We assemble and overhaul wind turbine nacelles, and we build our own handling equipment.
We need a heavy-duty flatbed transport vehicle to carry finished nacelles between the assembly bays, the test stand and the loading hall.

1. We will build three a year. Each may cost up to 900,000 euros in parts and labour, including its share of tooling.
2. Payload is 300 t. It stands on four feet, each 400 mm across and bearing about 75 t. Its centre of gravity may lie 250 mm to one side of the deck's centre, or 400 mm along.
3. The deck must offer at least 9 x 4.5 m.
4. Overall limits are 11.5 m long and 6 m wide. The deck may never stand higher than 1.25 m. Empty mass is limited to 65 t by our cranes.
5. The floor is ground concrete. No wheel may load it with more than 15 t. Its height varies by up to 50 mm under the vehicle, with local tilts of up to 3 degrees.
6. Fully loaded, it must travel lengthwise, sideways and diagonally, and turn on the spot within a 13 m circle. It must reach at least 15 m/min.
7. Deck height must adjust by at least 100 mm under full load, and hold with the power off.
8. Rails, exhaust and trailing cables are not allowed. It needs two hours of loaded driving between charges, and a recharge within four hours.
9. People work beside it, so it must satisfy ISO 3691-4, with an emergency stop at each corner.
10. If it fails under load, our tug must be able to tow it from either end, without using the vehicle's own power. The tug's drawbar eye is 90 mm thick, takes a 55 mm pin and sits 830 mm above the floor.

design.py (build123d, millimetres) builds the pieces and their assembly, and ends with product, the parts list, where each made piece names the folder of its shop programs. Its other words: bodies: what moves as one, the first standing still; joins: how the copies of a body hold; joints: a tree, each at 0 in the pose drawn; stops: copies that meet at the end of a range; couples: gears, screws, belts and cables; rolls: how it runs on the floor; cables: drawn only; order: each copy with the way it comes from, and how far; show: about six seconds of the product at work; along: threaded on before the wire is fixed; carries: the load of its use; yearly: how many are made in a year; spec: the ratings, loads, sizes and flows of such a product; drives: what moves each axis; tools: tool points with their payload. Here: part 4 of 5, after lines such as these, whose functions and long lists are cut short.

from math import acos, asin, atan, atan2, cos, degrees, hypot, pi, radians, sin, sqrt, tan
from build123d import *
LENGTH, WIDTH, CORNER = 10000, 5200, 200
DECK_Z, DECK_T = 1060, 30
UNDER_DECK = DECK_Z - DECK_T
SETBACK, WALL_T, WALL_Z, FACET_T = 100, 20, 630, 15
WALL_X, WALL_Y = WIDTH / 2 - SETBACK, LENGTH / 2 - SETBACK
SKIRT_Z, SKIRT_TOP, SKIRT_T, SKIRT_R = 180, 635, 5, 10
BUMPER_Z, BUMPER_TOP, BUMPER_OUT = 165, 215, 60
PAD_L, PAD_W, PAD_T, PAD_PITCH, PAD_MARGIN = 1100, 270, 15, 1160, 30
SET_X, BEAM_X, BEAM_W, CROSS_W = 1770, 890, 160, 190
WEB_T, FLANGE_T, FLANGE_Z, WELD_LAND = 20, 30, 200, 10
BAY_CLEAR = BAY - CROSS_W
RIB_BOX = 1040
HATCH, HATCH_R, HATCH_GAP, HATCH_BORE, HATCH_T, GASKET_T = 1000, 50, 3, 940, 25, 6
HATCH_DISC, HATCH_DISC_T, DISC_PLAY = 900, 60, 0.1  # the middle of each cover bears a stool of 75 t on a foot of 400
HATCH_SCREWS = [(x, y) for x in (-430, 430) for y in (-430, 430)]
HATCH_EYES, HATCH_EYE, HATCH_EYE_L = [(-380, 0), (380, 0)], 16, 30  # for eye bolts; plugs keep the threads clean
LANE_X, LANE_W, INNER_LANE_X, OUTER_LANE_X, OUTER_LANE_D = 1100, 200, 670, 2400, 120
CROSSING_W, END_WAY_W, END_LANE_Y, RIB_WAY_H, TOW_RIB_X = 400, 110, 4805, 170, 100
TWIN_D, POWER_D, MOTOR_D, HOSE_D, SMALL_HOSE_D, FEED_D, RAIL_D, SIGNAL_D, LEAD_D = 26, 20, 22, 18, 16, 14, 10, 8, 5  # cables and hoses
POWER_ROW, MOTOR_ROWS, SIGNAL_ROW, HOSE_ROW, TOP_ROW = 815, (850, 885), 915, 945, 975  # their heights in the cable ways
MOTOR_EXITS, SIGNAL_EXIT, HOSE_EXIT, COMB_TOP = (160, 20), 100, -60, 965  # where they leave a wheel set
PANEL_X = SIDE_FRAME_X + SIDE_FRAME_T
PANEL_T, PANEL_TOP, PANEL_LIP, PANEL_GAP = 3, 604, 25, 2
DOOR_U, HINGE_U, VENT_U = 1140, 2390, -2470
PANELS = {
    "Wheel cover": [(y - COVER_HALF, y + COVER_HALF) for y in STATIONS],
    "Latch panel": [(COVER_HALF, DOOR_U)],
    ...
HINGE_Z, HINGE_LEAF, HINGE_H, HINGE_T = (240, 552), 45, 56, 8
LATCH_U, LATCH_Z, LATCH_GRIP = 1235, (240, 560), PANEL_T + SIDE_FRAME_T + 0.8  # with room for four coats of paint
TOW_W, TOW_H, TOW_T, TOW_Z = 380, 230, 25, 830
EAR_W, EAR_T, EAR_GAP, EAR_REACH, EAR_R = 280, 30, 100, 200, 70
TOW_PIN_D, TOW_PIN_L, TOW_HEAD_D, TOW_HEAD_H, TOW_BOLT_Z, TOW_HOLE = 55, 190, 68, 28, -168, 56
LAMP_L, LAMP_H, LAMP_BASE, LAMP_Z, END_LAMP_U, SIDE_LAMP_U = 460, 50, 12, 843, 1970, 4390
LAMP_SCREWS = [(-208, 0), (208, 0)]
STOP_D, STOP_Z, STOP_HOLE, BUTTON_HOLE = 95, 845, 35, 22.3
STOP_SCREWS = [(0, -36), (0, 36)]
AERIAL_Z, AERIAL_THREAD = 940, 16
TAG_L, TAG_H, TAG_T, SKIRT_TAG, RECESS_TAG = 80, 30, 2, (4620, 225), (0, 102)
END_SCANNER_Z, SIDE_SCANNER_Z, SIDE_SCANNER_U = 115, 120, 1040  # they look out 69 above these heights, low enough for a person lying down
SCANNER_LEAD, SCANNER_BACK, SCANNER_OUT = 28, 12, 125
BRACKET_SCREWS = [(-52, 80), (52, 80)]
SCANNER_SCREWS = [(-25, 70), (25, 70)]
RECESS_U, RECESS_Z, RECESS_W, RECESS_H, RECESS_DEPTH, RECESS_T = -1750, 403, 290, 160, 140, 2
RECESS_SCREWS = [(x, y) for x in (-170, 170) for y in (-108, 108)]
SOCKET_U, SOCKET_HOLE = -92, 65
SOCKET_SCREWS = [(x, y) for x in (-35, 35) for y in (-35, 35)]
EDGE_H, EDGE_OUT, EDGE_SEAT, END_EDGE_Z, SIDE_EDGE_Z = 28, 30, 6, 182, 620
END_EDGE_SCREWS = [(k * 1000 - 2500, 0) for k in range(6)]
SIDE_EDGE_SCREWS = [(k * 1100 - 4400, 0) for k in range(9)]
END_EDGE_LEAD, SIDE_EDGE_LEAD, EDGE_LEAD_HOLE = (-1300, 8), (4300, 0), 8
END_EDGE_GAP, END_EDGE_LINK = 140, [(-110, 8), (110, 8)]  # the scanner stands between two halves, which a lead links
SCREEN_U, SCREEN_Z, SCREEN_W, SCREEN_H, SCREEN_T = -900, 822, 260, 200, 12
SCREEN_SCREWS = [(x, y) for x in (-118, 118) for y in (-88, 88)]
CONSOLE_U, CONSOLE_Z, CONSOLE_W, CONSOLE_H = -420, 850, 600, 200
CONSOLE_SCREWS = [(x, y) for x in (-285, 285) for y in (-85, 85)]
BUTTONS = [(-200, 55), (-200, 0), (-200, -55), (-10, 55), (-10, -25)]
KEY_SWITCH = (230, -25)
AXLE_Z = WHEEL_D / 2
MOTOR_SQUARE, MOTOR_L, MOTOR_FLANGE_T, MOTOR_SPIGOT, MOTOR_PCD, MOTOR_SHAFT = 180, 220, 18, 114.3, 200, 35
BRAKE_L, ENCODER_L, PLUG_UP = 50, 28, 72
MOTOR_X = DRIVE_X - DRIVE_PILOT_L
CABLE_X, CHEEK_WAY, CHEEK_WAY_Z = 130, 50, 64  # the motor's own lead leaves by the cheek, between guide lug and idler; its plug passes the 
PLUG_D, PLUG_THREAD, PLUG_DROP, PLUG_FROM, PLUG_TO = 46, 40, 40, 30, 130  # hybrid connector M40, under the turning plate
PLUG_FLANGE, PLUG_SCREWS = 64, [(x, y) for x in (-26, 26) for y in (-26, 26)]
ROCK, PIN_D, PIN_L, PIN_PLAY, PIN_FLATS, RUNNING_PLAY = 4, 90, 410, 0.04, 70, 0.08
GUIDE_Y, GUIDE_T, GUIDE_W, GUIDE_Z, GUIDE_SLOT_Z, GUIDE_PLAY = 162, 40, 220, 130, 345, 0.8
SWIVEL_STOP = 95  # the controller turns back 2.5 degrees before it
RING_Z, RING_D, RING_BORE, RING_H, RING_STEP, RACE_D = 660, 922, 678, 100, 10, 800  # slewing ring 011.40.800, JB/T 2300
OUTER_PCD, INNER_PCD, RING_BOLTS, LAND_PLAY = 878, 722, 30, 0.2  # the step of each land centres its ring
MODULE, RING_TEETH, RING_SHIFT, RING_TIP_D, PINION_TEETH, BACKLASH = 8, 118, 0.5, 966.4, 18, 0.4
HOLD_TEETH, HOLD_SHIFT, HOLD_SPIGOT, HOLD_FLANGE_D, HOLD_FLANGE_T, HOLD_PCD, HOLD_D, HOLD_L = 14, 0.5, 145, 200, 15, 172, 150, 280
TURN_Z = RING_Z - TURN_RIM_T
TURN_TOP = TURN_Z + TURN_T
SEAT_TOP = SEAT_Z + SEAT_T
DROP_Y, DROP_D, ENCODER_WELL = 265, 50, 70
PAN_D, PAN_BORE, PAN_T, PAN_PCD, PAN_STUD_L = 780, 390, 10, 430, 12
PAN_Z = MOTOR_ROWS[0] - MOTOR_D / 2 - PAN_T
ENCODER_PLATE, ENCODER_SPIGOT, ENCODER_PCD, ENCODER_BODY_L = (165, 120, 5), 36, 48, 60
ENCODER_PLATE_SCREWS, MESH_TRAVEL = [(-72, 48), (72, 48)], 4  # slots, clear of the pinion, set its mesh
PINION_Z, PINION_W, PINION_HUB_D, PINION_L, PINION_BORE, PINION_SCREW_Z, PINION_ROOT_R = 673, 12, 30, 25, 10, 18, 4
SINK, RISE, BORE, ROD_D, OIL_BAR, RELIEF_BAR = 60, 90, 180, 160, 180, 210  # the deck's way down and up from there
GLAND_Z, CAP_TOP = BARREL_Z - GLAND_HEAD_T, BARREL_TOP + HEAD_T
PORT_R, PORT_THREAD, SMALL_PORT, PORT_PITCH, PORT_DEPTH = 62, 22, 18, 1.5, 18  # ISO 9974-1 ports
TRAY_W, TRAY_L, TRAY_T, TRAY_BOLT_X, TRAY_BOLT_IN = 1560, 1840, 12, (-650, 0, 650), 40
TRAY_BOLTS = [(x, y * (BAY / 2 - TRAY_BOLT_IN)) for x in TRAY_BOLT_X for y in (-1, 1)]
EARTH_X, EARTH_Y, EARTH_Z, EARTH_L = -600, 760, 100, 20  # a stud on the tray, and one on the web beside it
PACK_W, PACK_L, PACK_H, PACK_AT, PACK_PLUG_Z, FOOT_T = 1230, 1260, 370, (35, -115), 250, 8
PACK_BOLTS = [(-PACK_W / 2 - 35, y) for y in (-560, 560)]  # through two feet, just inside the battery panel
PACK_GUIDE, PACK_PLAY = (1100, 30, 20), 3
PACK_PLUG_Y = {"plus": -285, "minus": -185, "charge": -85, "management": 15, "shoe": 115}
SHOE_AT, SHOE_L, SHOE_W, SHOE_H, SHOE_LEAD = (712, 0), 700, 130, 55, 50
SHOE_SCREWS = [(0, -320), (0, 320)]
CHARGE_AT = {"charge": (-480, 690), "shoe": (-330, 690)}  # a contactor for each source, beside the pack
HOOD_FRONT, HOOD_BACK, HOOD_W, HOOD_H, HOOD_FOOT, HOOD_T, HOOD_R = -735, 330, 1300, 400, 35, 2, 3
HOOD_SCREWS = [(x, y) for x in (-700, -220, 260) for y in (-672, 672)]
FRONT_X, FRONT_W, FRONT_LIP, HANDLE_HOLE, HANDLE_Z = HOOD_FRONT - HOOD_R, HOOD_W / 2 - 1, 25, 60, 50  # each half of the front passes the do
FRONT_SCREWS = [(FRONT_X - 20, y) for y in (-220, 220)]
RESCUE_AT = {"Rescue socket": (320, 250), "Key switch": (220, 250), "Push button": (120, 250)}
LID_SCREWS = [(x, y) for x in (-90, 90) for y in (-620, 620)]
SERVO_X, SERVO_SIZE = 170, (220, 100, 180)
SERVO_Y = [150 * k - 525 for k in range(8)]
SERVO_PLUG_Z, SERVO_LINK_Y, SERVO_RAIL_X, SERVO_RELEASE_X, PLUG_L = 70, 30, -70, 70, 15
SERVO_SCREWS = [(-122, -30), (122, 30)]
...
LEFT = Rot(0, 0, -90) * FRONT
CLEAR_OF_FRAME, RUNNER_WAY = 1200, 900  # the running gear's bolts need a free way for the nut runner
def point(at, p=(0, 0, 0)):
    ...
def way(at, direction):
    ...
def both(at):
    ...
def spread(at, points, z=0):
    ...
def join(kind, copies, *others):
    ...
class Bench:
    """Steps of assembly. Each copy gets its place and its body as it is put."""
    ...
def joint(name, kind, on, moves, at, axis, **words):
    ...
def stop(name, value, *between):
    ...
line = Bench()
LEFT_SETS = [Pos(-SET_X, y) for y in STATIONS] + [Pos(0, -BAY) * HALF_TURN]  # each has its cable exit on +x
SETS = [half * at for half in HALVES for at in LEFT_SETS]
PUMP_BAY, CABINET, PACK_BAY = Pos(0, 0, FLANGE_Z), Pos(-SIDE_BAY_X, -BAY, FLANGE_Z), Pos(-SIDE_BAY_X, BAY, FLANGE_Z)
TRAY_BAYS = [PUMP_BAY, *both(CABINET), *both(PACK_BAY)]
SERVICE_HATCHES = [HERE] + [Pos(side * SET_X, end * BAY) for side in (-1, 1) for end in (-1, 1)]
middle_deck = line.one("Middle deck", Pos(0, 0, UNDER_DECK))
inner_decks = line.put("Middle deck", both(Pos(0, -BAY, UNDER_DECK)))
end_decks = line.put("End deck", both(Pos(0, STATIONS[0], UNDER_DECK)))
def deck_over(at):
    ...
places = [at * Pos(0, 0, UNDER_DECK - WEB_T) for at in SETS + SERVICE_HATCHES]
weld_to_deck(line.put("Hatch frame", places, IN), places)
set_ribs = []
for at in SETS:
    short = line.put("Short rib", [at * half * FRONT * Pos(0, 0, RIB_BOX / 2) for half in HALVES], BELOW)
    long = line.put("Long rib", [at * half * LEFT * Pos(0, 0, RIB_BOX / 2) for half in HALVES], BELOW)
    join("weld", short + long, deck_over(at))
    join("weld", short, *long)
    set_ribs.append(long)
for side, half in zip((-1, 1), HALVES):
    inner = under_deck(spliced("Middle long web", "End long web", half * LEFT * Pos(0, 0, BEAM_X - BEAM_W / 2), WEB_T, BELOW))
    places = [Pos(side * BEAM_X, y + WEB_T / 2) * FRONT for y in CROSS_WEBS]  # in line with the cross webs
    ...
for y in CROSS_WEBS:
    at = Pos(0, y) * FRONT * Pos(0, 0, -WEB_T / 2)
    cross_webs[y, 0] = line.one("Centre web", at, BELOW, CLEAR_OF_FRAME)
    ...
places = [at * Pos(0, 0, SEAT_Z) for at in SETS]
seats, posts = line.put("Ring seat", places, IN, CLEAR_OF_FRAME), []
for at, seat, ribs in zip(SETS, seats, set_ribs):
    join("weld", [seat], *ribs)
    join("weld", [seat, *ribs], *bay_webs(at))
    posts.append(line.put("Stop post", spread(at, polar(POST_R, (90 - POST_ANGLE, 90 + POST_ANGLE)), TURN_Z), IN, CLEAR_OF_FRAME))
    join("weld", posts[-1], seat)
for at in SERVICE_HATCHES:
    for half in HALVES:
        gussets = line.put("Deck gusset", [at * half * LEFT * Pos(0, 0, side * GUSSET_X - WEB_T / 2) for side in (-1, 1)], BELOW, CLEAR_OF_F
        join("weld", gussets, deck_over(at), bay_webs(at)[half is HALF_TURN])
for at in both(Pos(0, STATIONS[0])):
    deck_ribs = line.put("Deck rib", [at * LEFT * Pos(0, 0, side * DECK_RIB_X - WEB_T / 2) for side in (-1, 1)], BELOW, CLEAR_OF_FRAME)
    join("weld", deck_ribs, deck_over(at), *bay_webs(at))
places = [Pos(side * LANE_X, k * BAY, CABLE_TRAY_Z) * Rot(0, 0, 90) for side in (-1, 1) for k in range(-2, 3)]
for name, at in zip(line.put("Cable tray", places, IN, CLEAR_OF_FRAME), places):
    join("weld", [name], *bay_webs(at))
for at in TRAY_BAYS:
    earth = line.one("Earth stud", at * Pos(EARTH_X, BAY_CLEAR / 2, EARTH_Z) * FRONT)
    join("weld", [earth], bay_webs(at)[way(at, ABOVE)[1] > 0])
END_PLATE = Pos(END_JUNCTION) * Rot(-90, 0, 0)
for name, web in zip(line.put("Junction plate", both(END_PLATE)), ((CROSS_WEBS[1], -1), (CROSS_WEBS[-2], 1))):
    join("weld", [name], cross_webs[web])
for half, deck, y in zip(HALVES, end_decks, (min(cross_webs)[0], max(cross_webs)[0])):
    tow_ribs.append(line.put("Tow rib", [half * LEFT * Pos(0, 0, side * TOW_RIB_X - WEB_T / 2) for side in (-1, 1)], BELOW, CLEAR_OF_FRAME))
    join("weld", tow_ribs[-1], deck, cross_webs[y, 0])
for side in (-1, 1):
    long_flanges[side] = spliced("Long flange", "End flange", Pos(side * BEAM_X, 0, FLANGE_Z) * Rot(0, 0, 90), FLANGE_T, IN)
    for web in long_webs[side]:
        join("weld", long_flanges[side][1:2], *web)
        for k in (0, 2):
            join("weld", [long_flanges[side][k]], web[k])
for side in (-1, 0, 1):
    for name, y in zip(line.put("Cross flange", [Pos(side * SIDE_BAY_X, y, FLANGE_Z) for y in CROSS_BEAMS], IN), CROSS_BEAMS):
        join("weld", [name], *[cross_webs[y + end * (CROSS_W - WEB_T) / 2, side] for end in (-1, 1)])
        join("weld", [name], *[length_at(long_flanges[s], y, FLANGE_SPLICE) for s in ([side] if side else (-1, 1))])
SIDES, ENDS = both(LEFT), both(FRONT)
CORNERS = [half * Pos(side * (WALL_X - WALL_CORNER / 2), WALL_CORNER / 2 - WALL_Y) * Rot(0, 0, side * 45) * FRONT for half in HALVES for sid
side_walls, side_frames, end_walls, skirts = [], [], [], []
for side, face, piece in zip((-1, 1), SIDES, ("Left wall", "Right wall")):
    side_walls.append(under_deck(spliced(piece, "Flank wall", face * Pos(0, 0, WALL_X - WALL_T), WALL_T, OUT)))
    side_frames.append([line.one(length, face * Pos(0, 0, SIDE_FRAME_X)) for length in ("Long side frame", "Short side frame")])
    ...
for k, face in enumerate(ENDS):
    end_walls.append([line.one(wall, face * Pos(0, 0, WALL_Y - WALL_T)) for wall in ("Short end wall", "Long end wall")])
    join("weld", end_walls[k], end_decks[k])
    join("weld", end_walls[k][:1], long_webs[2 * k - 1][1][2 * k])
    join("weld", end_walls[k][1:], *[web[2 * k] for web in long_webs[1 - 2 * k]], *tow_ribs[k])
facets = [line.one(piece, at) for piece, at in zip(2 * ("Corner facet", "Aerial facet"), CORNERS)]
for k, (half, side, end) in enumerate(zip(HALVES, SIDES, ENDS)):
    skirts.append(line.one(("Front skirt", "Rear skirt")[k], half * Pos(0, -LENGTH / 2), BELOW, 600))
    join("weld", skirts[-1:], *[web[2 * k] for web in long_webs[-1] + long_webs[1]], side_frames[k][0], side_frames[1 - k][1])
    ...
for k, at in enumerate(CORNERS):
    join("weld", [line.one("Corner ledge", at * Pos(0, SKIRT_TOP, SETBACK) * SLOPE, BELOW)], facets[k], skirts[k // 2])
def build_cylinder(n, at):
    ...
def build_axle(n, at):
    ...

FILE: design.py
def build_turntable(n, at):
    turntable, wheel, holder = f"turntable {n}", f"pinion {n}", f"holding pinion {n}"
    bench, sensor, seat = Bench(turntable, turntable), Bench(f"angle sensor {n}", turntable), at * ENCODER_AT * Pos(0, 0, RING_Z)
    plate_copy = bench.one("Turning plate", at * Pos(0, 0, TURN_Z))
    join("weld", bench.put("Guide lug", [at * half * FRONT * Pos(0, 0, GUIDE_Y) for half in HALVES], BELOW), plate_copy)
    for half in HALVES:
        under = at * half * Pos(*MOTOR_DROPS[0], TURN_Z)
        bench.put("Motor socket", [under], IN)
        bench.put("Flange screw", [hole * FLIP for hole in spread(under, PLUG_SCREWS, -LUG_H)], [(0, 0, 300)])
    bench.put("Sensor grommet", [at * Pos(-CABLE_X, DROP_Y, TURN_Z)], in_place="opened")
    outer, _ = bench.unit([("Outer ring", at * Pos(0, 0, RING_Z), "frame"), ("Inner ring", at * Pos(0, 0, RING_Z), turntable)])
    bench.put("Inner ring bolt", spread(at, bolt_circle(INNER_PCD, RING_BOLTS), RING_Z + RING_H - RING_STEP), travel=RUNNER_WAY)
    sensor.put("Encoder plate", [seat])
    sensor.unit([("Angle encoder", seat, turntable), ("Encoder shaft", seat * Rot(0, 0, 90), wheel)], IN)
    sensor.put("Encoder screw", spread(seat, ENCODER_SCREWS, ENCODER_PLATE[2]))
    bench.mount(sensor, at)
    bench.put("Encoder plate screw", spread(seat, ENCODER_PLATE_SCREWS, ENCODER_PLATE[2]))
    hub = at * ENCODER_AT * Pos(0, 0, PINION_Z) * Rot(0, 0, -90)  # a tooth toward the ring
    pinion = bench.one("Encoder pinion", hub, body=wheel)
    bench.put("Pinion screw", [hub * Pos(-SHAFT_FLAT - SCREWS["Pinion screw"][2], 0, PINION_SCREW_Z) * Rot(0, -90, 0)], travel=120, body=wheel)
    joint(f"angle {n}", "hinge", turntable, wheel, hub, [0, 0, 1])
    COUPLES.append({"follows": f"angle {n}", "drive": f"swivel {n}", "ratio": RING_TEETH / PINION_TEETH, "between": [pinion, outer]})
    under = at * HOLD_AT * Pos(0, 0, TURN_Z)
    gear, pinion = bench.unit([("Holding gear", under, turntable), ("Holding pinion", under * Rot(0, 0, -90), holder)], IN, 600)
    bench.put("Motor screw", [hole * FLIP for hole in spread(under, HOLD_SCREWS, -HOLD_FLANGE_T)], travel=RUNNER_WAY)
    joint(f"holding {n}", "hinge", turntable, holder, under, [0, 0, 1], holds_by=[gear, pinion])
    COUPLES.append({"follows": f"holding {n}", "drive": f"swivel {n}", "ratio": RING_TEETH / HOLD_TEETH, "between": [pinion, outer]})
    return bench, plate_copy


def close_hatch(at):
    bench = Bench(f"hatch {len(line.steps)}")
    cover = bench.one("Hatch cover", at * Pos(0, 0, DECK_Z - HATCH_T))
    join("weld", bench.put("Hatch disc", [at * Pos(0, 0, DECK_Z - HATCH_DISC_T)]), cover)
    line.put("Hatch gasket", [at * Pos(0, 0, UNDER_DECK)])
    line.mount(bench, at)
    line.put("Hatch screw", spread(at, HATCH_SCREWS, DECK_Z))
    line.put("Hatch plug", spread(at, HATCH_EYES, DECK_Z))


def build_set(n, at, stop_posts, exit_rib):
    turntable, axle, pin = f"turntable {n}", f"axle {n}", at * Pos(0, 0, AXLE_Z) * FRONT
    # The controller steers the set by turning its two outer wheels against each other, and the holding gear keeps it when they are dead. Standing at full load, scrub,
    # rolling and the ring take 5.1 kN m a wheel at a friction of 0.7, half the peak. Having no motor of its own, the swivel stands as a free hinge
    joint(f"swivel {n}", "hinge", "frame", turntable, at * Pos(0, 0, RING_Z + RING_H / 2), [0, 0, 1], range=[-SWIVEL_STOP, SWIVEL_STOP])
    cylinder, ram = build_cylinder(n, at)
    joint(f"rocker {n}", "hinge", f"ram {n}", axle, pin, way(at, ABOVE), range=[-ROCK, ROCK], holds_by="load",
          after={f"lift {n}": -SINK})  # as one wheel climbs a bump, the ram gives way
    bench, roofs = build_axle(n, at)
    top, plate_copy = build_turntable(n, at)
    bench.mount(cylinder, at, travel=400)
    pin_copy = bench.one("Rocker pin", pin, travel=500, body=f"ram {n}")
    join("snap", bench.put("Pin circlip", [pin * turn * Pos(0, 0, CLIP_Y + 0.1) for turn in (HERE, FLIP)], body=f"ram {n}"), pin_copy)
    bench.put("Grease nipple", [pin * face.location for face in PIN_ENDS], body=f"ram {n}")
    bench.mount(top, at, travel=900)
    bench.put("Collar screw", spread(at, COLLAR_HOLES, TURN_TOP), travel=RUNNER_WAY, body=turntable)
    bench.put("Pin screw", [at * Pos(0, 0, AXLE_Z - PIN_SIZE / 2 - SCREWS["Pin screw"][2]) * FLIP], body=f"ram {n}")
    bench.put("Motor plug", [at * half * Pos(CABLE_X, DROP_Y + PLUG_FROM, TURN_Z - PLUG_DROP) * Rot(-90, 0, 0) for half in HALVES], travel=100, body=turntable)
    bench.put("Pan spacer", spread(at, PAN_SCREWS, TURN_TOP), body=turntable)
    bench.put("Cable pan", [at * Pos(0, 0, PAN_Z)], body=turntable)
    bench.put("Pan screw", spread(at, PAN_SCREWS, PAN_Z + PAN_T), body=turntable)
    join("glue", line.put("Cable comb", [at * HALF_TURN * LEFT * Pos(0, 0, RIB_BOX / 2)], [(0, 0, -500), (0, CLEAR_OF_FRAME, 0)]), exit_rib)
    line.mount(bench, at, IN, CLEAR_OF_FRAME)
    line.put("Outer ring bolt", spread(at, bolt_circle(OUTER_PCD, RING_BOLTS), SEAT_TOP), travel=RUNNER_WAY)
    close_hatch(at)
    for sign, post, roof in zip((-1, 1), stop_posts, roofs):
        stop(f"swivel {n}", sign * SWIVEL_STOP, plate_copy, post)
        stop(f"rocker {n}", sign * ROCK, roof, ram)


for number, (at, stop_posts, ribs) in enumerate(zip(SETS, posts, set_ribs), 1):
    build_set(number, at, stop_posts, ribs[1])


# ---- Panels, doors and fittings
def build_door(n, face):
    door, skin = f"door {n}", face * Pos(0, 0, PANEL_X + PANEL_T)
    leaf = line.one("Door", face * Pos(DOOR_MIDDLE, 0, PANEL_X), body=door)
    hinges = [line.unit([("Fixed leaf", skin * Pos(HINGE_U, z), "frame"), ("Door leaf", skin * Pos(HINGE_U, z), door)]) for z in HINGE_Z]
    line.put("Hinge screw", spread(skin, FIXED_LEAF_SCREWS, LEAF_SEAT))
    line.put("Hinge screw", spread(skin, DOOR_LEAF_SCREWS, LEAF_SEAT), body=door)
    line.put("Hinge nut", [hole * Rot(0, 180, 0) for hole in spread(skin, DOOR_LEAF_SCREWS, -PANEL_T)], [(0, 0, 200), (0, -700, 0)], body=door)
    latches, from_behind = {}, [(0, 0, -200), (0, -700, 0)]
    for tag, z in zip("ab", LATCH_Z):
        latch, at = f"latch {n}{tag}", skin * Pos(LATCH_U, z)
        housing, knob = line.unit([("Latch housing", at, door), ("Latch knob", at, latch)])
        line.put("Panel nut", [at * Pos(0, 0, -PANEL_T - NUT_T)], from_behind, body=door)
        cam = line.one("Latch cam", at * Pos(0, 0, -LATCH_GRIP - CAM_T), from_behind, body=latch)
        line.put("Short screw", [at * Pos(0, 0, -LATCH_GRIP - CAM_T) * Rot(0, 180, 0)], [(0, 0, 200), (0, -700, 0)], body=latch)
        joint(latch, "hinge", door, latch, at, way(at, OUT), holds_by=[housing, knob])
        latches[latch] = 90
    joint(door, "hinge", "frame", door, skin * Pos(HINGE_U, HINGE_Z[0], HINGE_T), [0, 0, 1], range=[0, 180], after=latches, holds_by=[cam, side_frames[n - 1][0]])
    stop(door, 0, leaf, side_frames[n - 1][0])
    stop(door, 180, *hinges[0])


def fit_buttons(bench, at, t, buttons):
    for piece, points in buttons.items():
        bench.put(piece, spread(at, points, t))
        bench.put("Panel nut", spread(at, points, -NUT_T), IN)


def with_buttons(name, plate_piece, at, buttons):
    bench = Bench(name)
    bench.put(plate_piece, [at])
    fit_buttons(bench, at, PANEL_T, buttons)
    line.mount(bench, at)


def fit_panels(face, pieces):
    for piece in pieces:
        line.put(piece, [face * Pos((u0 + u1) / 2, 0, PANEL_X) for u0, u1 in PANELS[piece]])
    line.put("Panel screw", spread(face, [screw for piece in pieces for span in PANELS[piece] for screw in panel_screws(*span)], PANEL_X + PANEL_T))


for n, face in enumerate(SIDES, 1):
    fit_panels(face, [piece for piece in PANELS if piece != "Battery panel"])
    build_door(n, face)

for piece, faces, height, depth, screws in (("Side edge", SIDES, SIDE_EDGE_Z, PANEL_X, SIDE_EDGE_SCREWS),
                                            ("End edge", ENDS, END_EDGE_Z, LENGTH / 2 + BUMPER_OUT, END_EDGE_SCREWS)):
    for at in [face * Pos(0, height, depth) for face in faces]:
        line.put(piece, [at * half for half in HALVES[:1 + (piece == "End edge")]])
        line.put("Edge screw", spread(at, screws, EDGE_SEAT))
for face in ENDS:
    line.put("Skirt grommet", spread(face * Pos(0, END_EDGE_Z), [END_EDGE_LEAD], LENGTH / 2 - SKIRT_T), in_place="opened")

LAMPS = [face * Pos(side * u, LAMP_Z, depth)
         for faces, u, depth in ((SIDES, SIDE_LAMP_U, WALL_X), (ENDS, END_LAMP_U, WALL_Y)) for face in faces for side in (-1, 1)]
for n, at in enumerate(LAMPS, 1):
    bench = Bench(f"lamp {n}")
    base = bench.one("Lamp base", at)
    join("glue", bench.put("Lamp lens", [at]), base)  # the lamp is bought sealed, as one unit
    line.mount(bench, at)
    line.put("Lamp screw", spread(at, LAMP_SCREWS, LAMP_BASE))

SCANNERS = [face * Pos(SIDE_SCANNER_U, SIDE_SCANNER_Z, PANEL_X + PANEL_T) for face in SIDES] + [face * Pos(0, END_SCANNER_Z, LENGTH / 2 + BUMPER_OUT) for face in ENDS]
for n, at in enumerate(SCANNERS, 1):
    bench = Bench(f"scanner {n}")
    bench.put("Scanner bracket", [at])
    bench.put("Scanner grommet", [at * Pos(0, SCANNER_LEAD)], in_place="opened")
    bench.put("Scanner", [at * Pos(0, PANEL_T)])
    bench.put("Short screw", spread(at * Plane.XZ.location, SCANNER_SCREWS))
    line.mount(bench, at)
    line.put("Edge screw", spread(at, BRACKET_SCREWS, PANEL_T))

for n, at in enumerate([corner * Pos(0, STOP_Z) for corner in CORNERS], 1):
    with_buttons(f"stop {n}", "Stop plate", at, {"Stop button": ORIGIN})
    line.put("Stop screw", spread(at, STOP_SCREWS, PANEL_T))

AERIALS = [corner * Pos(0, AERIAL_Z) for corner in CORNERS[1::2]]
line.put("Aerial", AERIALS)

CONSOLE, SCREEN = LEFT * Pos(CONSOLE_U, CONSOLE_Z, WALL_X), LEFT * Pos(SCREEN_U, SCREEN_Z, WALL_X)
with_buttons("console", "Button panel", CONSOLE, {"Push button": BUTTONS, "Key switch": [KEY_SWITCH]})
line.put("Panel screw", spread(CONSOLE, CONSOLE_SCREWS, PANEL_T))
line.put("Screen", [SCREEN])
line.put("Lamp screw", spread(SCREEN, SCREEN_SCREWS, SCREEN_T))

RECESS = FRONT * Pos(RECESS_U, RECESS_Z, LENGTH / 2)
SOCKET = RECESS * Pos(SOCKET_U, 0, -RECESS_DEPTH)
bench = Bench("recess")
box = bench.one("Recess box", RECESS)
cheeks = bench.put("Recess cheek", [RECESS * half * Pos(RECESS_W / 2, 0, -(RECESS_DEPTH + RECESS_T) / 2) * Rot(0, 90, 0) for half in HALVES])
join("weld", cheeks, box)
rim = bench.one("Recess frame", RECESS)
join("weld", [box, *cheeks], rim)
bench.put("Charging socket", [SOCKET])
bench.put("Flange screw", spread(SOCKET, SOCKET_SCREWS, LUG_H))
bench.put("Flange nut", [hole * FLIP for hole in spread(SOCKET, SOCKET_SCREWS, -RECESS_T)])
line.mount(bench, RECESS)
line.put("Short screw", spread(RECESS, RECESS_SCREWS, PANEL_T))
for at, under in ((RECESS * Pos(*RECESS_TAG, PANEL_T), rim), (LEFT * Pos(*SKIRT_TAG, WIDTH / 2), skirts[0])):
    join("glue", line.put("Type plate", [at]), under)

for half in HALVES:
    at = half * Pos(0, -WALL_Y - TOW_T - EAR_REACH, TOW_Z + EAR_GAP / 2 + EAR_T)
    line.put("Tow pin", [at])
    line.put("Tow bolt", [at * Pos(TOW_PIN_D / 2, 0, TOW_BOLT_Z) * Rot(0, 90, 0)])
    line.put("Tow nut", [at * Pos(-TOW_PIN_D / 2, 0, TOW_BOLT_Z) * Rot(0, -90, 0)])


# ---- Equipment is mounted on its tray, and the tray is lifted into its bay
def screw_down(bench, piece, places, screws, travel=450):
    bench.put(piece, places, travel=travel)
    bench.put("Equipment screw", [screw for at in places for screw in spread(at, screws, LUG_H)], travel=travel)


def on_tray(name, piece, at):
    bench = Bench(name)
    tray_copy = bench.one(piece, at * Pos(0, 0, -TRAY_T))
    join("weld", bench.put("Earth stud", [at * Pos(EARTH_X, EARTH_Y)]), tray_copy)
    return bench, tray_copy


def lift_in(bench, at):
    line.mount(bench, at, IN, CLEAR_OF_FRAME)
    line.put("Tray bolt", [hole * FLIP for hole in spread(at, TRAY_BOLTS, -TRAY_T)], travel=100)


END_BOX = END_PLATE * Pos(0, 0, JUNCTION_PLATE[2])
screw_down(line, "Junction box", both(END_BOX), JUNCTION_SCREWS, 100)

TANK, VALVE_BOX = PUMP_BAY * Pos(0, 0, MOUNT_H), PUMP_BAY * Pos(VALVE_JUNCTION) * Rot(0, 0, 90)
COILS_X = [x for name, x in VALVE_X.items() if name != "relief"]
LEFT_BLOCKS = [PUMP_BAY * Pos(at) * half for at, half in zip(BLOCK_PLACES, HALVES)]
bench, _ = on_tray("pump bay", "Pump tray", PUMP_BAY)

for n, at in enumerate([half * at for half in HALVES for at in LEFT_BLOCKS], 1):
    valves = Bench(f"valves {n}")
    valves.put("Valve block", [at])
    valves.put("Hose elbow", [at * face.location for face in BLOCK_ENDS + BLOCK_SIDES[:3]])
    valves.put("Accumulator", [at * BLOCK_SIDES[3].location])
    for name, x in VALVE_X.items():
        valve = Bench(f"{name} valve {n}")
        body = valve.one("Relief valve" if name == "relief" else "Solenoid valve", at * Pos(x, 0, BLOCK_H))
        join("press", valve.put("Valve seal", [at * Pos(x, 0, BLOCK_H - MOUTH_DEPTH / 2)], in_place="opened"), body)  # it comes stretched onto the valve's neck
        valves.mount(valve, at)
    valves.put("Pressure sensor", [at * Pos(GAUGE_X, 0, BLOCK_H)])
    bench.mount(valves)
    bench.put("Block screw", spread(at, BLOCK_SCREWS, BLOCK_H))
screw_down(bench, "Junction box", both(VALVE_BOX), JUNCTION_SCREWS)
bench.put("Rubber mount", spread(PUMP_BAY, TANK_FEET))
bench.put("Oil tank", [TANK], travel=400)
bench.put("Tank bolt", spread(TANK, TANK_FEET, FOOT_T), travel=500)
bench.put("Pump motor", [TANK * Pos(0, 0, TANK_H)], travel=450)
bench.put("Motor screw", spread(TANK, PUMP_SCREWS, TANK_H + MOTOR_FLANGE_T), travel=450)
bench.put("Return filter", [TANK * Pos(*FILTER_AT, TANK_H)], travel=650)
lift_in(bench, PUMP_BAY)

CABINET_FACE = Pos(FRONT_X, 0) * LEFT
for at, piece in zip(both(CABINET), ("Control tray", "Drive tray")):
    (bench, _), hood = on_tray(piece.lower(), piece, at), Bench(f"hood of {piece.lower()}")
    screw_down(bench, "Servo drive", spread(at, [(SERVO_X, y) for y in SERVO_Y]), SERVO_SCREWS)
    screw_down(bench, "Bus block", [at * Pos(BUS_X, 0)], BUS_SCREWS)
    for switch, y in zip(("Main fuse", "Contactor", "Contactor", "Control fuse"), SWITCH_Y.values()):
        screw_down(bench, switch, [at * Pos(SWITCH_X, y)], SWITCH_SCREWS)
    screw_down(bench, "Isolator", [at * Pos(ISOLATOR_AT)], ISOLATOR_SCREWS)
    for module, place in (("Converter", CONVERTER_AT), ("Distributor", DISTRIBUTOR_AT), ("Valve relay", RELAY_AT)):
        screw_down(bench, module, [at * Pos(place)], SWITCH_SCREWS)
    screw_down(bench, "Signal station", [at * Pos(STATION_X, 0)], STATION_SCREWS)
    if piece == "Control tray":
        for module, place in FRONT_ROW.items():
            screw_down(bench, module, [at * Pos(place)], SWITCH_SCREWS)
        board = at * Pos(*BOARD_AT, SPACER_H)
        bench.put("Board spacer", spread(board, BOARD_SCREWS, -SPACER_H))
        bench.put("Motion board", [board])
        bench.put("Board screw", spread(board, BOARD_SCREWS, BOARD_T))
    fan = at * FRONT * Pos(*FAN_AT, HOOD_W / 2)
    shell, lid = hood.one("Cabinet hood", at), at * Pos(SERVO_X, 0, HOOD_H)
    join("press", hood.put("Clinch nut", [hole * FLIP for hole in spread(lid, LID_SCREWS, -HOOD_T)], travel=500), shell)
    hood.put("Hood grommet", spread(at, ROOF_HOLES, HOOD_H - HOOD_T) + spread(at * Plane.YZ.location, BACK_HOLES, HOOD_BACK - HOOD_T), in_place="opened")
    hood.put("Fan", [fan * Pos(0, 0, -HOOD_T) * FLIP], [(0, 0, 100), (0, 400, 0)])
    hood.put("Flange screw", spread(fan, FAN_SCREWS))
    bench.mount(hood, travel=500)
    bench.put("Equipment screw", spread(at, HOOD_SCREWS, HOOD_T), travel=500)
    bench.put("Cabinet lid", [lid])
    bench.put("Short screw", spread(lid, LID_SCREWS, HOOD_T))
    halves, front = [at * Pos(0, side * HOOD_W / 4) for side in (-1, 1)], Bench(f"front of {piece.lower()}")
    bench.put("Cabinet front", halves[:1], (-1, 0, 0))
    front.put("Switch front", halves[1:])
    fit_buttons(front, at * CABINET_FACE, HOOD_T, {name: [(-y, z)] for name, (y, z) in RESCUE_AT.items()})
    bench.mount(front, at, (-1, 0, 0))
    bench.put("Equipment screw", [screw for half in halves for screw in spread(half, FRONT_SCREWS, HOOD_T)], travel=500)
    lift_in(bench, at)

for n, (at, face) in enumerate(zip(both(PACK_BAY), SIDES), 1):
    (bench, floor), shoe = on_tray(f"battery bay {n}", "Battery tray", at), at * Pos(*SHOE_AT, -TRAY_T) * FLIP
    guides = [Rot(0, 0, turn) * Pos(0, reach) for turn, reach in ((0, PACK_L / 2 + PACK_PLAY), (180, PACK_L / 2 + PACK_PLAY), (-90, PACK_W / 2))]
    join("weld", bench.put("Pack guide", [at * Pos(PACK_AT) * guide for guide in guides]), floor)
    screw_down(bench, "Voice unit", [at * Pos(VOICE_AT)], SWITCH_SCREWS)
    screw_down(bench, "Charge contactor", spread(at, CHARGE_AT.values()), SWITCH_SCREWS)
    bench.put("Charging shoe", [shoe], travel=100)
    bench.put("Shoe screw", spread(shoe, SHOE_SCREWS, FOOT_T), travel=100)
    lift_in(bench, at)
    line.put("Battery pack", [at * Pos(PACK_AT)], (-1, 0, 0), TRAY_W + 200)
    line.put("Pack bolt", spread(at * Pos(PACK_AT), PACK_BOLTS, FOOT_T), [(0, 0, 40), (-400, 0, 0)])
    fit_panels(face, ["Battery panel"])

for at in SERVICE_HATCHES:
    close_hatch(at)

places = [Pos(side * x, (k - 3.5) * PAD_PITCH, DECK_Z) * Rot(0, 0, 90) for x in (WIDTH / 2 - PAD_MARGIN - PAD_W / 2, BEAM_X) for side in (-1, 1) for k in range(8)]
places += [Pos((k - 1.5) * PAD_PITCH, end * (LENGTH / 2 - PAD_MARGIN - PAD_W / 2), DECK_Z) for end in (-1, 1) for k in range(4)]
pads = line.put("Deck pad", places)
for name, at in zip(pads, places):
    join("glue", [name], deck_over(at))


# ======================================== Cables and hoses ========================================
# Rails
#   144 V, 2 x 310 A: each pack (45 cells, 450 Ah, its own fuse) > 95 mm2 cores > two-pole isolator > 400 A fuse > a contactor in each pole, with
#     precharge > bus block > eight servo drives (2 x 10 mm2); the right bus also feeds the pump's inverter (85 A, at standstill).
#     A drive gives its motor 40 A, 80 A peak, and draws 48 A at most: peak torque is only wanted at low speed.
#   24 V, 2 x 30 A: tapped ahead of the contactors, so that it can close them and outlasts a stop > 10 A fuse > converter > 6 mm2 > distributor, with
#     four fused outlets on 2.5 mm2: logic and brakes of four drives (6 A, fuse 10 A), the same for the other four, the station's 7/8 inch inlet
#     (10 A, fuse 12 A; each of its M12 sockets is limited to 2 A, that of the end box to 4), and valve relay > valve box (5 A, fuse 7.5 A, L-coded M12).
#     5 V and 3.3 V are made on the motion board.
#   Rescue, 24 V 12 A on 2.5 mm2 from a tug or a hand pack, a circuit of its own that needs no controller, relay or bus: socket behind each door >
#     key switch > the release inputs of that side's eight drives, in a loop, which lift the wheel brakes (8 A); key switch > button, while it is held >
#     the second inlet of all four lowering coils (3.3 A). The holding gears stay braked, so the sets keep their headings in tow.
#   Charging, 150 A a pack on 2 x 35 mm2: socket in the front recess > its two-pole contactor > pack, and shoe > its two-pole contactor > pack.
#     Each is dead until its own pilot is made, and never are both closed. The packs set the charger's current over the socket's CAN pair or by radio.
#     A made pilot holds the drives torque-off; the socket locks its plug while current flows, and the pilots break before the poles.
#   Both poles are insulated from the frame and watched by the packs. Each tray is bonded to the frame, each motor by its fourth core.
# Loads and inputs
#   Motor, brake and motor encoder: their servo drive, by one hybrid cable (4 x 10 mm2, a brake pair, an encoder pair) to a socket under
#     the turning plate, where the motor's own lead plugs in.
#   Servo drives: CAN and two torque-off channels, looped from the station through all eight.
#   Holding gear > angle encoder > stroke sensor > station: CAN, 24 V and a switched pair for the gear's brake (1 A), which is lifted while the set steers.
#   Pack management: CAN to the station. Charge contactors' coils and mirror contacts, and the shoe's pilot: the station. The socket's pilots, lock and CAN: the front box.
#   Valve coils, pressure sensors and the pump's command: the junction boxes on the pump tray.
#   Lamps, stop buttons, end scanners and edges: the boxes behind two wheel covers. Side scanners, screen, buttons, voice units and fans: the stations.
#   Radio: two coaxial leads to the aerials on opposite corners.
#   Stop buttons, edges, scanners and the radio's stop reach the safety controller on two channels; it drops the torque-off inputs, the coils of all
#     four contactors and both valve relays: the brakes fall in and the seated valves shut. The motion board commands drives and valves over CAN.
CABLES = []
ORANGE, BLACK, VIOLET, GREY, GREEN, BLUE = "orange plastic", "black rubber", "#6a3d9a plastic", "grey plastic", "green plastic", "blue plastic"
COLUMNS = [35 * k - LANE_X - 70 for k in range(5)]
RISER_X, PACK_RISER_X, OVER_PACK, COIL_LINK_Z = -1330, -2460, 480, 530
SCANNER_RISER_X = -2566  # between the tray and the side frame
COIL_R, COIL_END = (200, 330), 70  # a turn that winds in to radius 210 and out to 380 as the set swivels


def lay(d, finish, *legs):
    """A cable through the corners of its legs, each (body, coordinates, points), with bends of four diameters' radius."""
    corners = [(body, Vector(point(at, p))) for body, at, points in legs for p in points]
    runs = [b[1] - a[1] for a, b in zip(corners, corners[1:])]
    through = [(*corners[0], runs[0])]
    for (body, corner), before, after in zip(corners[1:], runs, runs[1:]):
        room = [run.length * (0.95 if run is runs[0] or run is runs[-1] else 0.49) for run in (before, after)]
        reach = min(4 * d * tan(radians(before.get_angle(after)) / 2), *room)
        if reach > 0.5:
            through += [(body, corner - before.normalized() * reach, before), (body, corner + after.normalized() * reach, after)]
    through.append((*corners[-1], runs[-1]))
    through = [[body, [round(v, 2) for v in p], [round(v, 4) for v in run.normalized()]] for body, p, run in through]
    CABLES.append({"d": d, "finish": finish, "through": through})


def fixed(at, points):
    return ("frame", at, points)


def arch(d, finish, at, start, end, height, body="frame"):
    """From one upright socket over to another."""
    lay(d, finish, (body, at, [start, (*start[:2], height), (*end[:2], height), end]))


def coil(at, turntable, start, row):
    """The legs of a spiral that runs clockwise over the cable pan, from the angle start; the rows lie above each other, tied to one band."""
    angles = range(start, COIL_END - 1, -25)
    radii = [max(COIL_R[1] - (COIL_R[1] - COIL_R[0]) * (angle - COIL_END) / 350, COIL_R[0]) for angle in angles]
    points = [(*polar(radius, [angle])[0], row) for radius, angle in zip(radii, angles)]
    return (turntable, at, points[:-7]), fixed(at, points[-7:])


def socket(k, row=1):
    return (STATION_X + row * STATION_ROW, STATION_PLUG_Y[k], STATION_SIZE[2] + PLUG_L)


def stud(switch, end):
    return (SWITCH_X, SWITCH_Y[switch] + end * STUD_Y, SWITCH_SIZE[2] + PLUG_L)


def terminal(at, studs, name, size=WIDE_SIZE):
    return (*around(at, [studs[name]])[0], size[2] + PLUG_L)


def through_roof(start, y):
    """From a socket in the front row to the slot above the station."""
    return [*up_from(start, 210), (STATION_X, y, 210)]


def junction_socket(box, k):
    return point(box, (*JUNCTION_PLUGS[k], JUNCTION_SIZE[2] + PLUG_L))


def up_from(start, row):
    return [start, (*start[:2], row)]


def along_lane(start, column, row, y):
    """From a socket up to a row, across to a column of the lane, and along it to y."""
    return [*up_from(start, row), (column, start[1], row), (column, y, row)]


def wire_set(half, k, n):
    """The two motor cables, the sensor lead and the hose of the set at LEFT_SETS[k]."""
    at, turntable, inboard = half * LEFT_SETS[k], f"turntable {n}", k == 3
    exit_y = lambda offset: point(LEFT_SETS[k], (0, offset, 0))[1]
    column, level, plug_level, loop_y = COLUMNS[1 + (k == 2)], AXLE_Z + PLUG_UP, TURN_Z - PLUG_DROP, DROP_Y + PLUG_TO + 4 * MOTOR_D
    low = AXLE_Z + CHEEK_WAY_Z
    servos = ((0, 1), (6, 7), (4, 5), (2, 3))[k]
    for servo, row, offset, turn, angle in zip(servos, MOTOR_ROWS, MOTOR_EXITS, HALVES, (370, 545)):
        start = point(CABINET, (SERVO_X + SERVO_SIZE[0] / 2 + PLUG_L, SERVO_Y[servo], SERVO_PLUG_Z))
        lane = [(RISER_X, exit_y(offset), row)] if inboard else [(RISER_X, start[1], row), (column, start[1], row), (column, exit_y(offset), row)]
        lay(MOTOR_D, ORANGE,
            (f"axle {n}", at * turn, [(MOTOR_X - MOTOR_L - PLUG_L, 0, level), (CABLE_X, 0, low), (CABLE_X, 260, low)]),
            (turntable, at * turn, [(CABLE_X, loop_y, low), (CABLE_X, loop_y, plug_level), (CABLE_X, DROP_Y + PLUG_TO, plug_level)]))
        lay(MOTOR_D, ORANGE, (turntable, at * turn, [(CABLE_X, DROP_Y, TURN_TOP), (CABLE_X, DROP_Y, 760), (100, 150, 810), (130, 90, row)]),
            *coil(at, turntable, angle, row), fixed(at, [(420, offset, row)]),
            fixed(half, [*reversed(lane), (RISER_X, *start[1:]), start]))
    plug_z, foot = CAP_TOP + SENSOR_PLUG_Z, point(ENCODER_AT, (0, 0, RING_Z - ENCODER_BODY_L))
    below, brake = foot[2] - 70, point(HOLD_AT, (*HOLD_PLUG, TURN_Z - HOLD_L - PLUG_L))
    arch(LEAD_D, GREY, at, brake, foot, brake[2] - 30, turntable)
    lay(SIGNAL_D, VIOLET, (turntable, at, [*up_from(foot, below), (-CABLE_X, DROP_Y, below), (-CABLE_X, DROP_Y, 735),
                                           (0, 150, 735), (0, 150, plug_z), (0, SENSOR_PLUG_R, plug_z)]))
    start = point(CABINET, socket((2, 11, 10, 5)[k]))
    lane = up_from(start, SIGNAL_ROW) if inboard else along_lane(start, column, SIGNAL_ROW, exit_y(SIGNAL_EXIT))
    lay(SIGNAL_D, VIOLET, (turntable, at, [(0, -SENSOR_PLUG_R, plug_z), (0, -170, plug_z)]), *coil(at, turntable, 595, plug_z),
        fixed(at, [(330, SIGNAL_EXIT, plug_z), (420, SIGNAL_EXIT, SIGNAL_ROW)]), fixed(half, lane[::-1]))
    block_at, end = ((0, 0), (1, 0), (1, 1), (0, 1))[k]
    start = point(LEFT_BLOCKS[block_at] * BLOCK_ENDS[end].location, (0, ELBOW_UP, ELBOW_OUT))
    crossing = (-140, exit_y(HOSE_EXIT), 140, start[1])[k]
    lane = [*up_from(start, HOSE_ROW), *([] if inboard else [(start[0], crossing, HOSE_ROW)])]
    if k != 1:
        x = -INNER_LANE_X - 30 if inboard else COLUMNS[1]
        lane += [(x, crossing, HOSE_ROW), (x, exit_y(HOSE_EXIT), HOSE_ROW)]
    lay(HOSE_D, BLACK, (turntable, at, [(PORT_R, ELBOW_UP, HOSE_ROW), (PORT_R, 125, HOSE_ROW), (PORT_R + 150, 125, HOSE_ROW)]), *coil(at, turntable, 345, HOSE_ROW),
        fixed(at, [(330, 180, HOSE_ROW), (400, HOSE_EXIT, HOSE_ROW)]), fixed(half, lane[::-1]))


def from_pack(name, row):
    """From a socket behind the battery panel, up to a row."""
    plug = point(PACK_BAY * Pos(PACK_AT), (-PACK_W / 2 - PLUG_L, PACK_PLUG_Y[name], PACK_PLUG_Z))
    return [plug, *up_from((PACK_RISER_X, *plug[1:]), row)]


def from_pack_bay(half, start, y, end):
    """A lead from the battery tray: at y, clear of the deck's gussets, it rises and crosses to the lane, and runs on to the station."""
    low = [point(PACK_BAY, p) for p in (*start, (*start[-1][:2], OVER_PACK + 50), (start[-1][0], y, OVER_PACK + 50))]
    end = point(CABINET, end)
    lay(LEAD_D, GREY, fixed(half, low[:-1] + along_lane(low[-1], COLUMNS[3], HOSE_ROW, end[1]) + up_from(end, HOSE_ROW)[::-1]))


def charge_stud(source, end):
    return (*around(CHARGE_AT[source], STUDS)[end], SWITCH_SIZE[2] + PLUG_L)


def wire_charging(half):
    """From each source's contactor to the pack, from the shoe to its contactor, and the leads of coils and pilot."""
    for k, source in enumerate(CHARGE_AT):
        row, end = FLANGE_Z + OVER_PACK - 40 * k, point(PACK_BAY, charge_stud(source, 0))
        start = from_pack(source, row)
        lay(TWIN_D, ORANGE, fixed(half, [*start, (end[0], start[-1][1], row), *up_from(end, row)[::-1]]))
        from_pack_bay(half, [(*around(CHARGE_AT[source], [COIL_PLUG])[0], SWITCH_SIZE[2] + PLUG_L)], 400 + 20 * k, socket(13 + k))
    end = charge_stud("shoe", 1)
    lay(TWIN_D, ORANGE, fixed(half * PACK_BAY, [*up_from((*SHOE_AT, -TRAY_T), OVER_PACK), (SHOE_AT[0], end[1], OVER_PACK), *up_from(end, OVER_PACK)[::-1]]))
    pilot = (SHOE_AT[0], -18, -TRAY_T)
    from_pack_bay(half, [*up_from(pilot, OVER_PACK - 50), (500, pilot[1], OVER_PACK - 50)], -200, socket(1, -1))


def lowering_coil(at):
    return point(at, (VALVE_X["lower"], 0, BLOCK_H + COIL_TOP))


def wire_rescue(half):
    at = half * CABINET
    inlet, key, button = (point(CABINET_FACE, (-y, z, HOOD_T + BUTTON_BACK)) for y, z in RESCUE_AT.values())
    for start, end in ((inlet, key), (key, button)):
        lay(SIGNAL_D, BLUE, fixed(at, [start, (start[0] + 50, *start[1:]), (end[0] + 50, *end[1:]), end]))
    links = [(SERVO_X + SERVO_RELEASE_X, y + end * SERVO_LINK_Y, SERVO_SIZE[2] + PLUG_L) for y in SERVO_Y[::-1] for end in (1, -1)]
    lay(SIGNAL_D, BLUE, fixed(at, [key, (key[0] + 100, key[1], 280), (key[0] + 100, 610, 280), (links[0][0], 610, 280), *up_from(links[0], 280)[::-1]]))
    for start, end in zip(links[1::2], links[2::2]):
        arch(SIGNAL_D, BLUE, at, start, end, 250)
    start = [point(CABINET, p) for p in (button, (button[0] + 100, *button[1:]), (STATION_X, 125, button[2]))]
    near, far = map(lowering_coil, LEFT_BLOCKS)
    lane = along_lane(start[-1], COLUMNS[4], HOSE_ROW - 15, -180)
    lay(SIGNAL_D, BLUE, fixed(half, [*start[:-1], *lane, (near[0], -180, lane[-1][2]), *up_from(near, lane[-1][2])[::-1]]))
    lay(LEAD_D, BLUE, fixed(half, [*up_from(near, COIL_LINK_Z), *[(-500, y, COIL_LINK_Z) for y in (near[1] + 60, far[1] - 60)], *up_from(far, COIL_LINK_Z)[::-1]]))


def wire_cabinet(half):
    at, bus = half * CABINET, lambda name: (BUS_X, BUS_STUDS[name], BUS_SIZE[2] + PLUG_L)
    isolator, outlet = (lambda name: terminal(ISOLATOR_AT, ISOLATOR_STUDS, name)), (lambda name: terminal(DISTRIBUTOR_AT, DISTRIBUTOR_STUDS, name))
    relay = lambda name: terminal(RELAY_AT, RELAY_STUDS, name, MODULE_SIZE)
    for d, finish, plug, end, column, row in ((POWER_D, ORANGE, "plus", isolator("plus in"), 0, POWER_ROW),
                                              (POWER_D, ORANGE, "minus", isolator("minus in"), 1, POWER_ROW),
                                              (SIGNAL_D, VIOLET, "management", socket(9), 2, (SIGNAL_ROW + HOSE_ROW) / 2)):
        end, (start, riser, _) = point(CABINET, end), from_pack(plug, row)
        lay(d, finish, fixed(half, [start, *along_lane(riser, COLUMNS[column], row, end[1]), *up_from(end, row)[::-1]]))
    for start, end, x, z in ((isolator("plus out"), stud("fuse", 1), SWITCH_X, 350), (isolator("minus out"), stud("minus", 1), SWITCH_X - 80, 320)):
        lay(POWER_D, ORANGE, fixed(at, [*up_from(start, z), (x, start[1], z), *up_from(end, z)[::-1]]))
    for start, end in ((stud("fuse", -1), stud("plus", 1)), (stud("plus", -1), bus("plus")), (stud("minus", -1), bus("minus"))):
        arch(POWER_D, ORANGE, at, start, end, 290)
    converter = [(*p, CONVERTER_SIZE[2] + PLUG_L) for p in around(CONVERTER_AT, CONVERTER_STUDS)]
    for start, end, side in ((stud("fuse", -1), stud("control", 1), 1), (stud("minus", 1), converter[1], -1)):
        (y0, z0), (y1, z1) = [(y, z - PLUG_L / 3) for _, y, z in (start, end)]
        lay(LEAD_D, ORANGE, fixed(at, [(SWITCH_X + side * x, y, z) for x, y, z in ((14, y0, z0), (85, y0, z0), (85, y1, z1), (9, y1, z1))]))
    arch(LEAD_D, ORANGE, at, stud("control", -1), converter[0], 150)
    lay(RAIL_D, BLUE, fixed(at, [*up_from(converter[2], 200), (SWITCH_X + 60, converter[2][1], 200), (SWITCH_X + 60, 350, 200), *up_from(outlet("supply"), 200)[::-1]]))
    arch(SIGNAL_D, BLUE, at, outlet("station"), (*around((STATION_X, 0), [STATION_INLET])[0], STATION_SIZE[2] + PLUG_L), 190)
    lay(SIGNAL_D, BLUE, fixed(at, [*up_from(outlet("valves"), 230), (SWITCH_X - 80, 350, 230), (SWITCH_X - 80, relay("in")[1], 230), *up_from(relay("in"), 230)[::-1]]))
    arch(LEAD_D, GREY, at, relay("coils"), socket(0), 170)
    for name, group in (("far drives", SERVO_Y[3::-1]), ("near drives", SERVO_Y[:3:-1])):
        links = [outlet(name)] + [(SERVO_X + SERVO_RAIL_X, y + end * SERVO_LINK_Y, SERVO_SIZE[2] + PLUG_L) for y in group for end in (1, -1)]
        for start, end in zip(links[::2], links[1::2]):
            arch(SIGNAL_D, BLUE, at, start, end, 250)
    from_pack_bay(half, [(*around(VOICE_AT, STUDS)[0], MODULE_SIZE[2] + PLUG_L)], VOICE_AT[1] - 300, socket(12))
    start = [point(CABINET, p) for p in through_roof(relay("out"), -365)]
    lay(SIGNAL_D, BLUE, fixed(half, along_lane(junction_socket(VALVE_BOX, 7), COLUMNS[4], HOSE_ROW, start[-1][1]) + up_from(start[-1], HOSE_ROW)[:0:-1] + start[::-1]))
    for switch, k in (("minus", 4), ("plus", 8)):
        arch(LEAD_D, GREY, at, (SWITCH_X + COIL_PLUG[0], SWITCH_Y[switch], SWITCH_SIZE[2] + PLUG_L), socket(k), 150)
    links = [socket(1)] + [(SERVO_X, y + end * SERVO_LINK_Y, SERVO_SIZE[2] + PLUG_L) for y in SERVO_Y for end in (-1, 1)]
    for y, start, end in zip(SERVO_Y, links[::2], links[1::2]):
        lay(FEED_D, ORANGE, fixed(at, [(BUS_X + BUS_SIZE[0] / 2 + PLUG_L, y, SERVO_PLUG_Z), (SERVO_X - SERVO_SIZE[0] / 2 - PLUG_L, y, SERVO_PLUG_Z)]))
        arch(SIGNAL_D, VIOLET, at, start, end, 270)
    arch(LEAD_D, GREY, at, (FAN_AT[0] - 30, HOOD_T + FAN_T / 2 - HOOD_W / 2, FAN_AT[1] + FAN_SIZE / 2), socket(0, -1), 330)


def wire_valves(half):
    for k, block_at in enumerate(LEFT_BLOCKS):
        for port, face, height in zip(TANK_PORTS.values(), BLOCK_SIDES, (740, 780, 820)):
            start = point(block_at * face.location, (0, ELBOW_UP, ELBOW_OUT))
            arch(SMALL_HOSE_D, BLACK, half, start, point(TANK, (-port[0], (2 * k - 1) * port[1], TANK_H + NIPPLE_H)), height)
        for j, x in enumerate((*COILS_X, GAUGE_X)):
            arch(LEAD_D, GREY, half, point(block_at, (x, 0, BLOCK_H + COIL_TOP)), junction_socket(VALVE_BOX, 8 * k + j), 460 + 12 * j)
    end = point(CABINET, socket(7))
    lay(SIGNAL_D, VIOLET, fixed(half, along_lane(junction_socket(VALVE_BOX, 5), COLUMNS[3], SIGNAL_ROW, end[1]) + up_from(end, SIGNAL_ROW)[::-1]))

def wire_end(half):
    """Each lead rises from the box to the outer lane; those for the end pass the cross beam there, and run across behind the end wall."""
    behind = 45 - END_LANE_Y

    def lead(k, rest, d=LEAD_D):
        start = junction_socket(END_BOX, k)
        x, y, z = 6 * k - 33 - OUTER_LANE_X, start[1] + 35 + 20 * (k % 2), LAMP_Z + 6 * k - 33
        rise = [start, (start[0], y, start[2]), (start[0], y, 540), (x, y, 610), (x, y, z)]
        lay(d, GREY if d == LEAD_D else VIOLET, fixed(half, rise + rest(x, y, z)))

    def across(u, *rest):
        return lambda x, y, z: [(x, behind, z), (u, behind, z), *rest]

    for side, (lamp, corner) in ((-1, (5, 8)), (1, (6, 9))):
        lead(lamp, across(side * END_LAMP_U, (side * END_LAMP_U, -WALL_Y + 60, LAMP_Z), (side * END_LAMP_U, -WALL_Y, LAMP_Z)))
        back = CORNERS[side > 0] * Pos(0, STOP_Z, PANEL_T + BUTTON_BACK)
        tail = [point(back, (0, 0, -30)), point(back)]
        lead(corner, across(OUTER_LANE_X - 90, *tail) if side > 0 else lambda x, y, z: [(x, behind + 20, z), *tail])
    lead(1, lambda x, y, z: [(x, -SIDE_LAMP_U, LAMP_Z), (-WALL_X, -SIDE_LAMP_U, LAMP_Z)])
    lead(10, across(OUTER_LANE_X - 110, (OUTER_LANE_X, behind + 10, LAMP_Z), (OUTER_LANE_X, -SIDE_LAMP_U, LAMP_Z), (WALL_X, -SIDE_LAMP_U, LAMP_Z)))
    edge = point(LEFT, (SIDE_EDGE_LEAD[0], SIDE_EDGE_Z, PANEL_X))
    lead(0, lambda x, y, z: [(x, edge[1], z), (x, *edge[1:]), edge])
    scanner, inside = point(FRONT, (0, END_SCANNER_Z + SCANNER_LEAD, LENGTH / 2 + BUMPER_OUT + SCANNER_BACK)), 25 - LENGTH / 2
    lead(4, across(0, (0, 35 - WALL_Y, 580), (0, inside, 480), (0, inside, scanner[2]), scanner))  # down behind the skirt, and out under it
    edge = point(FRONT, (END_EDGE_LEAD[0], END_EDGE_Z + END_EDGE_LEAD[1], LENGTH / 2 + BUMPER_OUT))
    lead(3, across(edge[0], (edge[0], -WALL_Y + 35, 700), (edge[0], -WALL_Y + 35, edge[2]), edge))
    first, second = END_EDGE_LINK
    lay(LEAD_D, GREY, fixed(half * FRONT * Pos(0, END_EDGE_Z, LENGTH / 2 + BUMPER_OUT), [(*first, 0), (*first, -30), (*second, -30), (*second, 0)]))
    if half is HERE:
        inlet = point(SOCKET, (0, 0, SOCKET_BACK))
        lead(2, across(inlet[0], (inlet[0], behind, inlet[2]), inlet))
    end = point(CABINET, socket(3))
    lead(11, lambda x, y, z: [(x, end[1], z), *up_from(end, z)[::-1]], SIGNAL_D)


def from_wall(half, start, row, k, before=()):
    """From a fitting on the upper side, along the outer lane, to the station."""
    end = point(CABINET, socket(k, -1))
    lane = [(-OUTER_LANE_X, *start[1:]), (-OUTER_LANE_X, start[1] - 60, row), (-OUTER_LANE_X, end[1], row)]
    lay(LEAD_D, GREY, fixed(half, [*before, start, *lane, *up_from(end, row)[::-1]]))


for h, half in enumerate(HALVES):
    for k in range(len(LEFT_SETS)):
        wire_set(half, k, len(LEFT_SETS) * h + k + 1)
    wire_cabinet(half)
    wire_rescue(half)
    wire_charging(half)
    wire_valves(half)
    wire_end(half)
    scanner = point(LEFT, (SIDE_SCANNER_U, SIDE_SCANNER_Z + SCANNER_LEAD, PANEL_X + PANEL_T + SCANNER_BACK))
    riser = (SCANNER_RISER_X, *scanner[1:])
    from_wall(half, (*riser[:2], 500), LAMP_Z - 30, 14, [scanner, riser])
    start, end = point(SOCKET, (0, SOCKET_FLAT, SOCKET_LEADS[1 - h])), up_from(point(PACK_BAY, charge_stud("charge", 1)), POWER_ROW)[::-1]
    lay(TWIN_D, ORANGE, fixed(HERE, along_lane(start, COLUMNS[2] * (1 - 2 * h), POWER_ROW, point(half, end[0])[1])), fixed(half, end))

arch(LEAD_D, BLUE, HERE, lowering_coil(LEFT_BLOCKS[1]), lowering_coil(HALF_TURN * LEFT_BLOCKS[0]), COIL_LINK_Z + 15)
for at in TRAY_BAYS:
    lay(SIGNAL_D, GREEN, fixed(at, [(EARTH_X, EARTH_Y, EARTH_L), (EARTH_X, EARTH_Y, EARTH_Z), (EARTH_X, BAY_CLEAR / 2 - EARTH_L, EARTH_Z)]))

backs = [point(CONSOLE, (*p, PANEL_T + BUTTON_BACK)) for p in (*BUTTONS, KEY_SWITCH)]
for start, end in zip(backs, backs[1:]):
    lay(3, GREY, fixed(HERE, [start, (start[0] + 30, *start[1:]), (end[0] + 30, *end[1:]), end]))
from_wall(HERE, backs[-1], LAMP_Z - 10, 13)
from_wall(HERE, point(SCREEN), LAMP_Z + 10, 12)

trunk = along_lane(point(CABINET, socket(6)), COLUMNS[4], SIGNAL_ROW, -170) + [(-300, -170, SIGNAL_ROW)]
lay(SIGNAL_D, VIOLET, fixed(HERE, trunk + [(300, -170, SIGNAL_ROW), (300, 170, SIGNAL_ROW)]), fixed(HALF_TURN, trunk[-2::-1]))
inverter = point(TANK, (-INVERTER_OUT, 0, TANK_H + INVERTER_Z))
feed = along_lane(point(CABINET, (BUS_X, BUS_STUDS["pump"], BUS_SIZE[2] + PLUG_L)), COLUMNS[3], TOP_ROW, 0)
lay(TWIN_D, ORANGE, fixed(HALF_TURN, feed + [(-450, 0, TOP_ROW), (-450, 0, inverter[2]), inverter]))
command = (inverter[0], 50, inverter[2] - 40)
lay(LEAD_D, VIOLET, fixed(HALF_TURN, [*up_from(junction_socket(VALVE_BOX, 6), command[2]), (command[0] - 100, *command[1:]), command]))

COAX_ROW, COAX_Y = TOP_ROW + 15, END_LANE_Y - 30
for aerial, plug, y, way_across in zip(AERIALS, around(FRONT_ROW["Radio"], COAX_PLUGS), (275, 225), (
        [(COLUMNS[2], -150), (-COLUMNS[2], -150), (-COLUMNS[2], -COAX_Y)], [(COLUMNS[2], COAX_Y)])):
    start = [point(CABINET, p) for p in through_roof((*plug, MODULE_SIZE[2] + PLUG_L), y)]
    lane = along_lane(start[-1], COLUMNS[2], COAX_ROW, 0)[1:3] + [(*p, COAX_ROW) for p in way_across]
    lay(LEAD_D, BLACK, fixed(HERE, start + lane + [point(aerial, (0, 0, -90)), point(aerial, (0, 0, -FACET_T))]))

plugs = [(*p, MODULE_SIZE[2] + PLUG_L) for at, studs in zip(FRONT_ROW.values(), (STUDS, STUDS[:1])) for p in around(at, studs)]
plugs[2:2] = [(*p, SPACER_H + BOARD_T + HEADER_H) for p in around(BOARD_AT, BOARD_PLUGS.values())]
for k, plug in enumerate(plugs, 2):
    arch(LEAD_D, GREY, CABINET, plug, socket(k, -1), 170)


def copies(name, shape):
    return [at * shape for at in PLACES[name]]


if __name__ == "__main__":
    assembly = Compound(children=[
        *copies("Middle deck", make_middle_deck()),  # Middle deck
        *copies("End deck", make_end_deck()),  # End deck
        *copies("Hatch frame", make_hatch_frame()),  # Hatch frame
        *copies("Short rib", make_short_rib()),  # Short rib
        *copies("Long rib", make_long_rib()),  # Long rib
        *copies("End long web", make_end_long_web()),  # End long web
        *copies("Middle long web", make_middle_long_web()),  # Middle long web
        *copies("Diaphragm", make_diaphragm()),  # Diaphragm
        *copies("Centre web", make_centre_web()),  # Centre web
        *copies("Outer web", make_outer_web()),  # Outer web
        *copies("Ring seat", make_ring_seat()),  # Ring seat
        *copies("Stop post", make_stop_post()),  # Stop post
        *copies("Deck gusset", make_deck_gusset()),  # Deck gusset
        *copies("Deck rib", make_deck_rib()),  # Deck rib
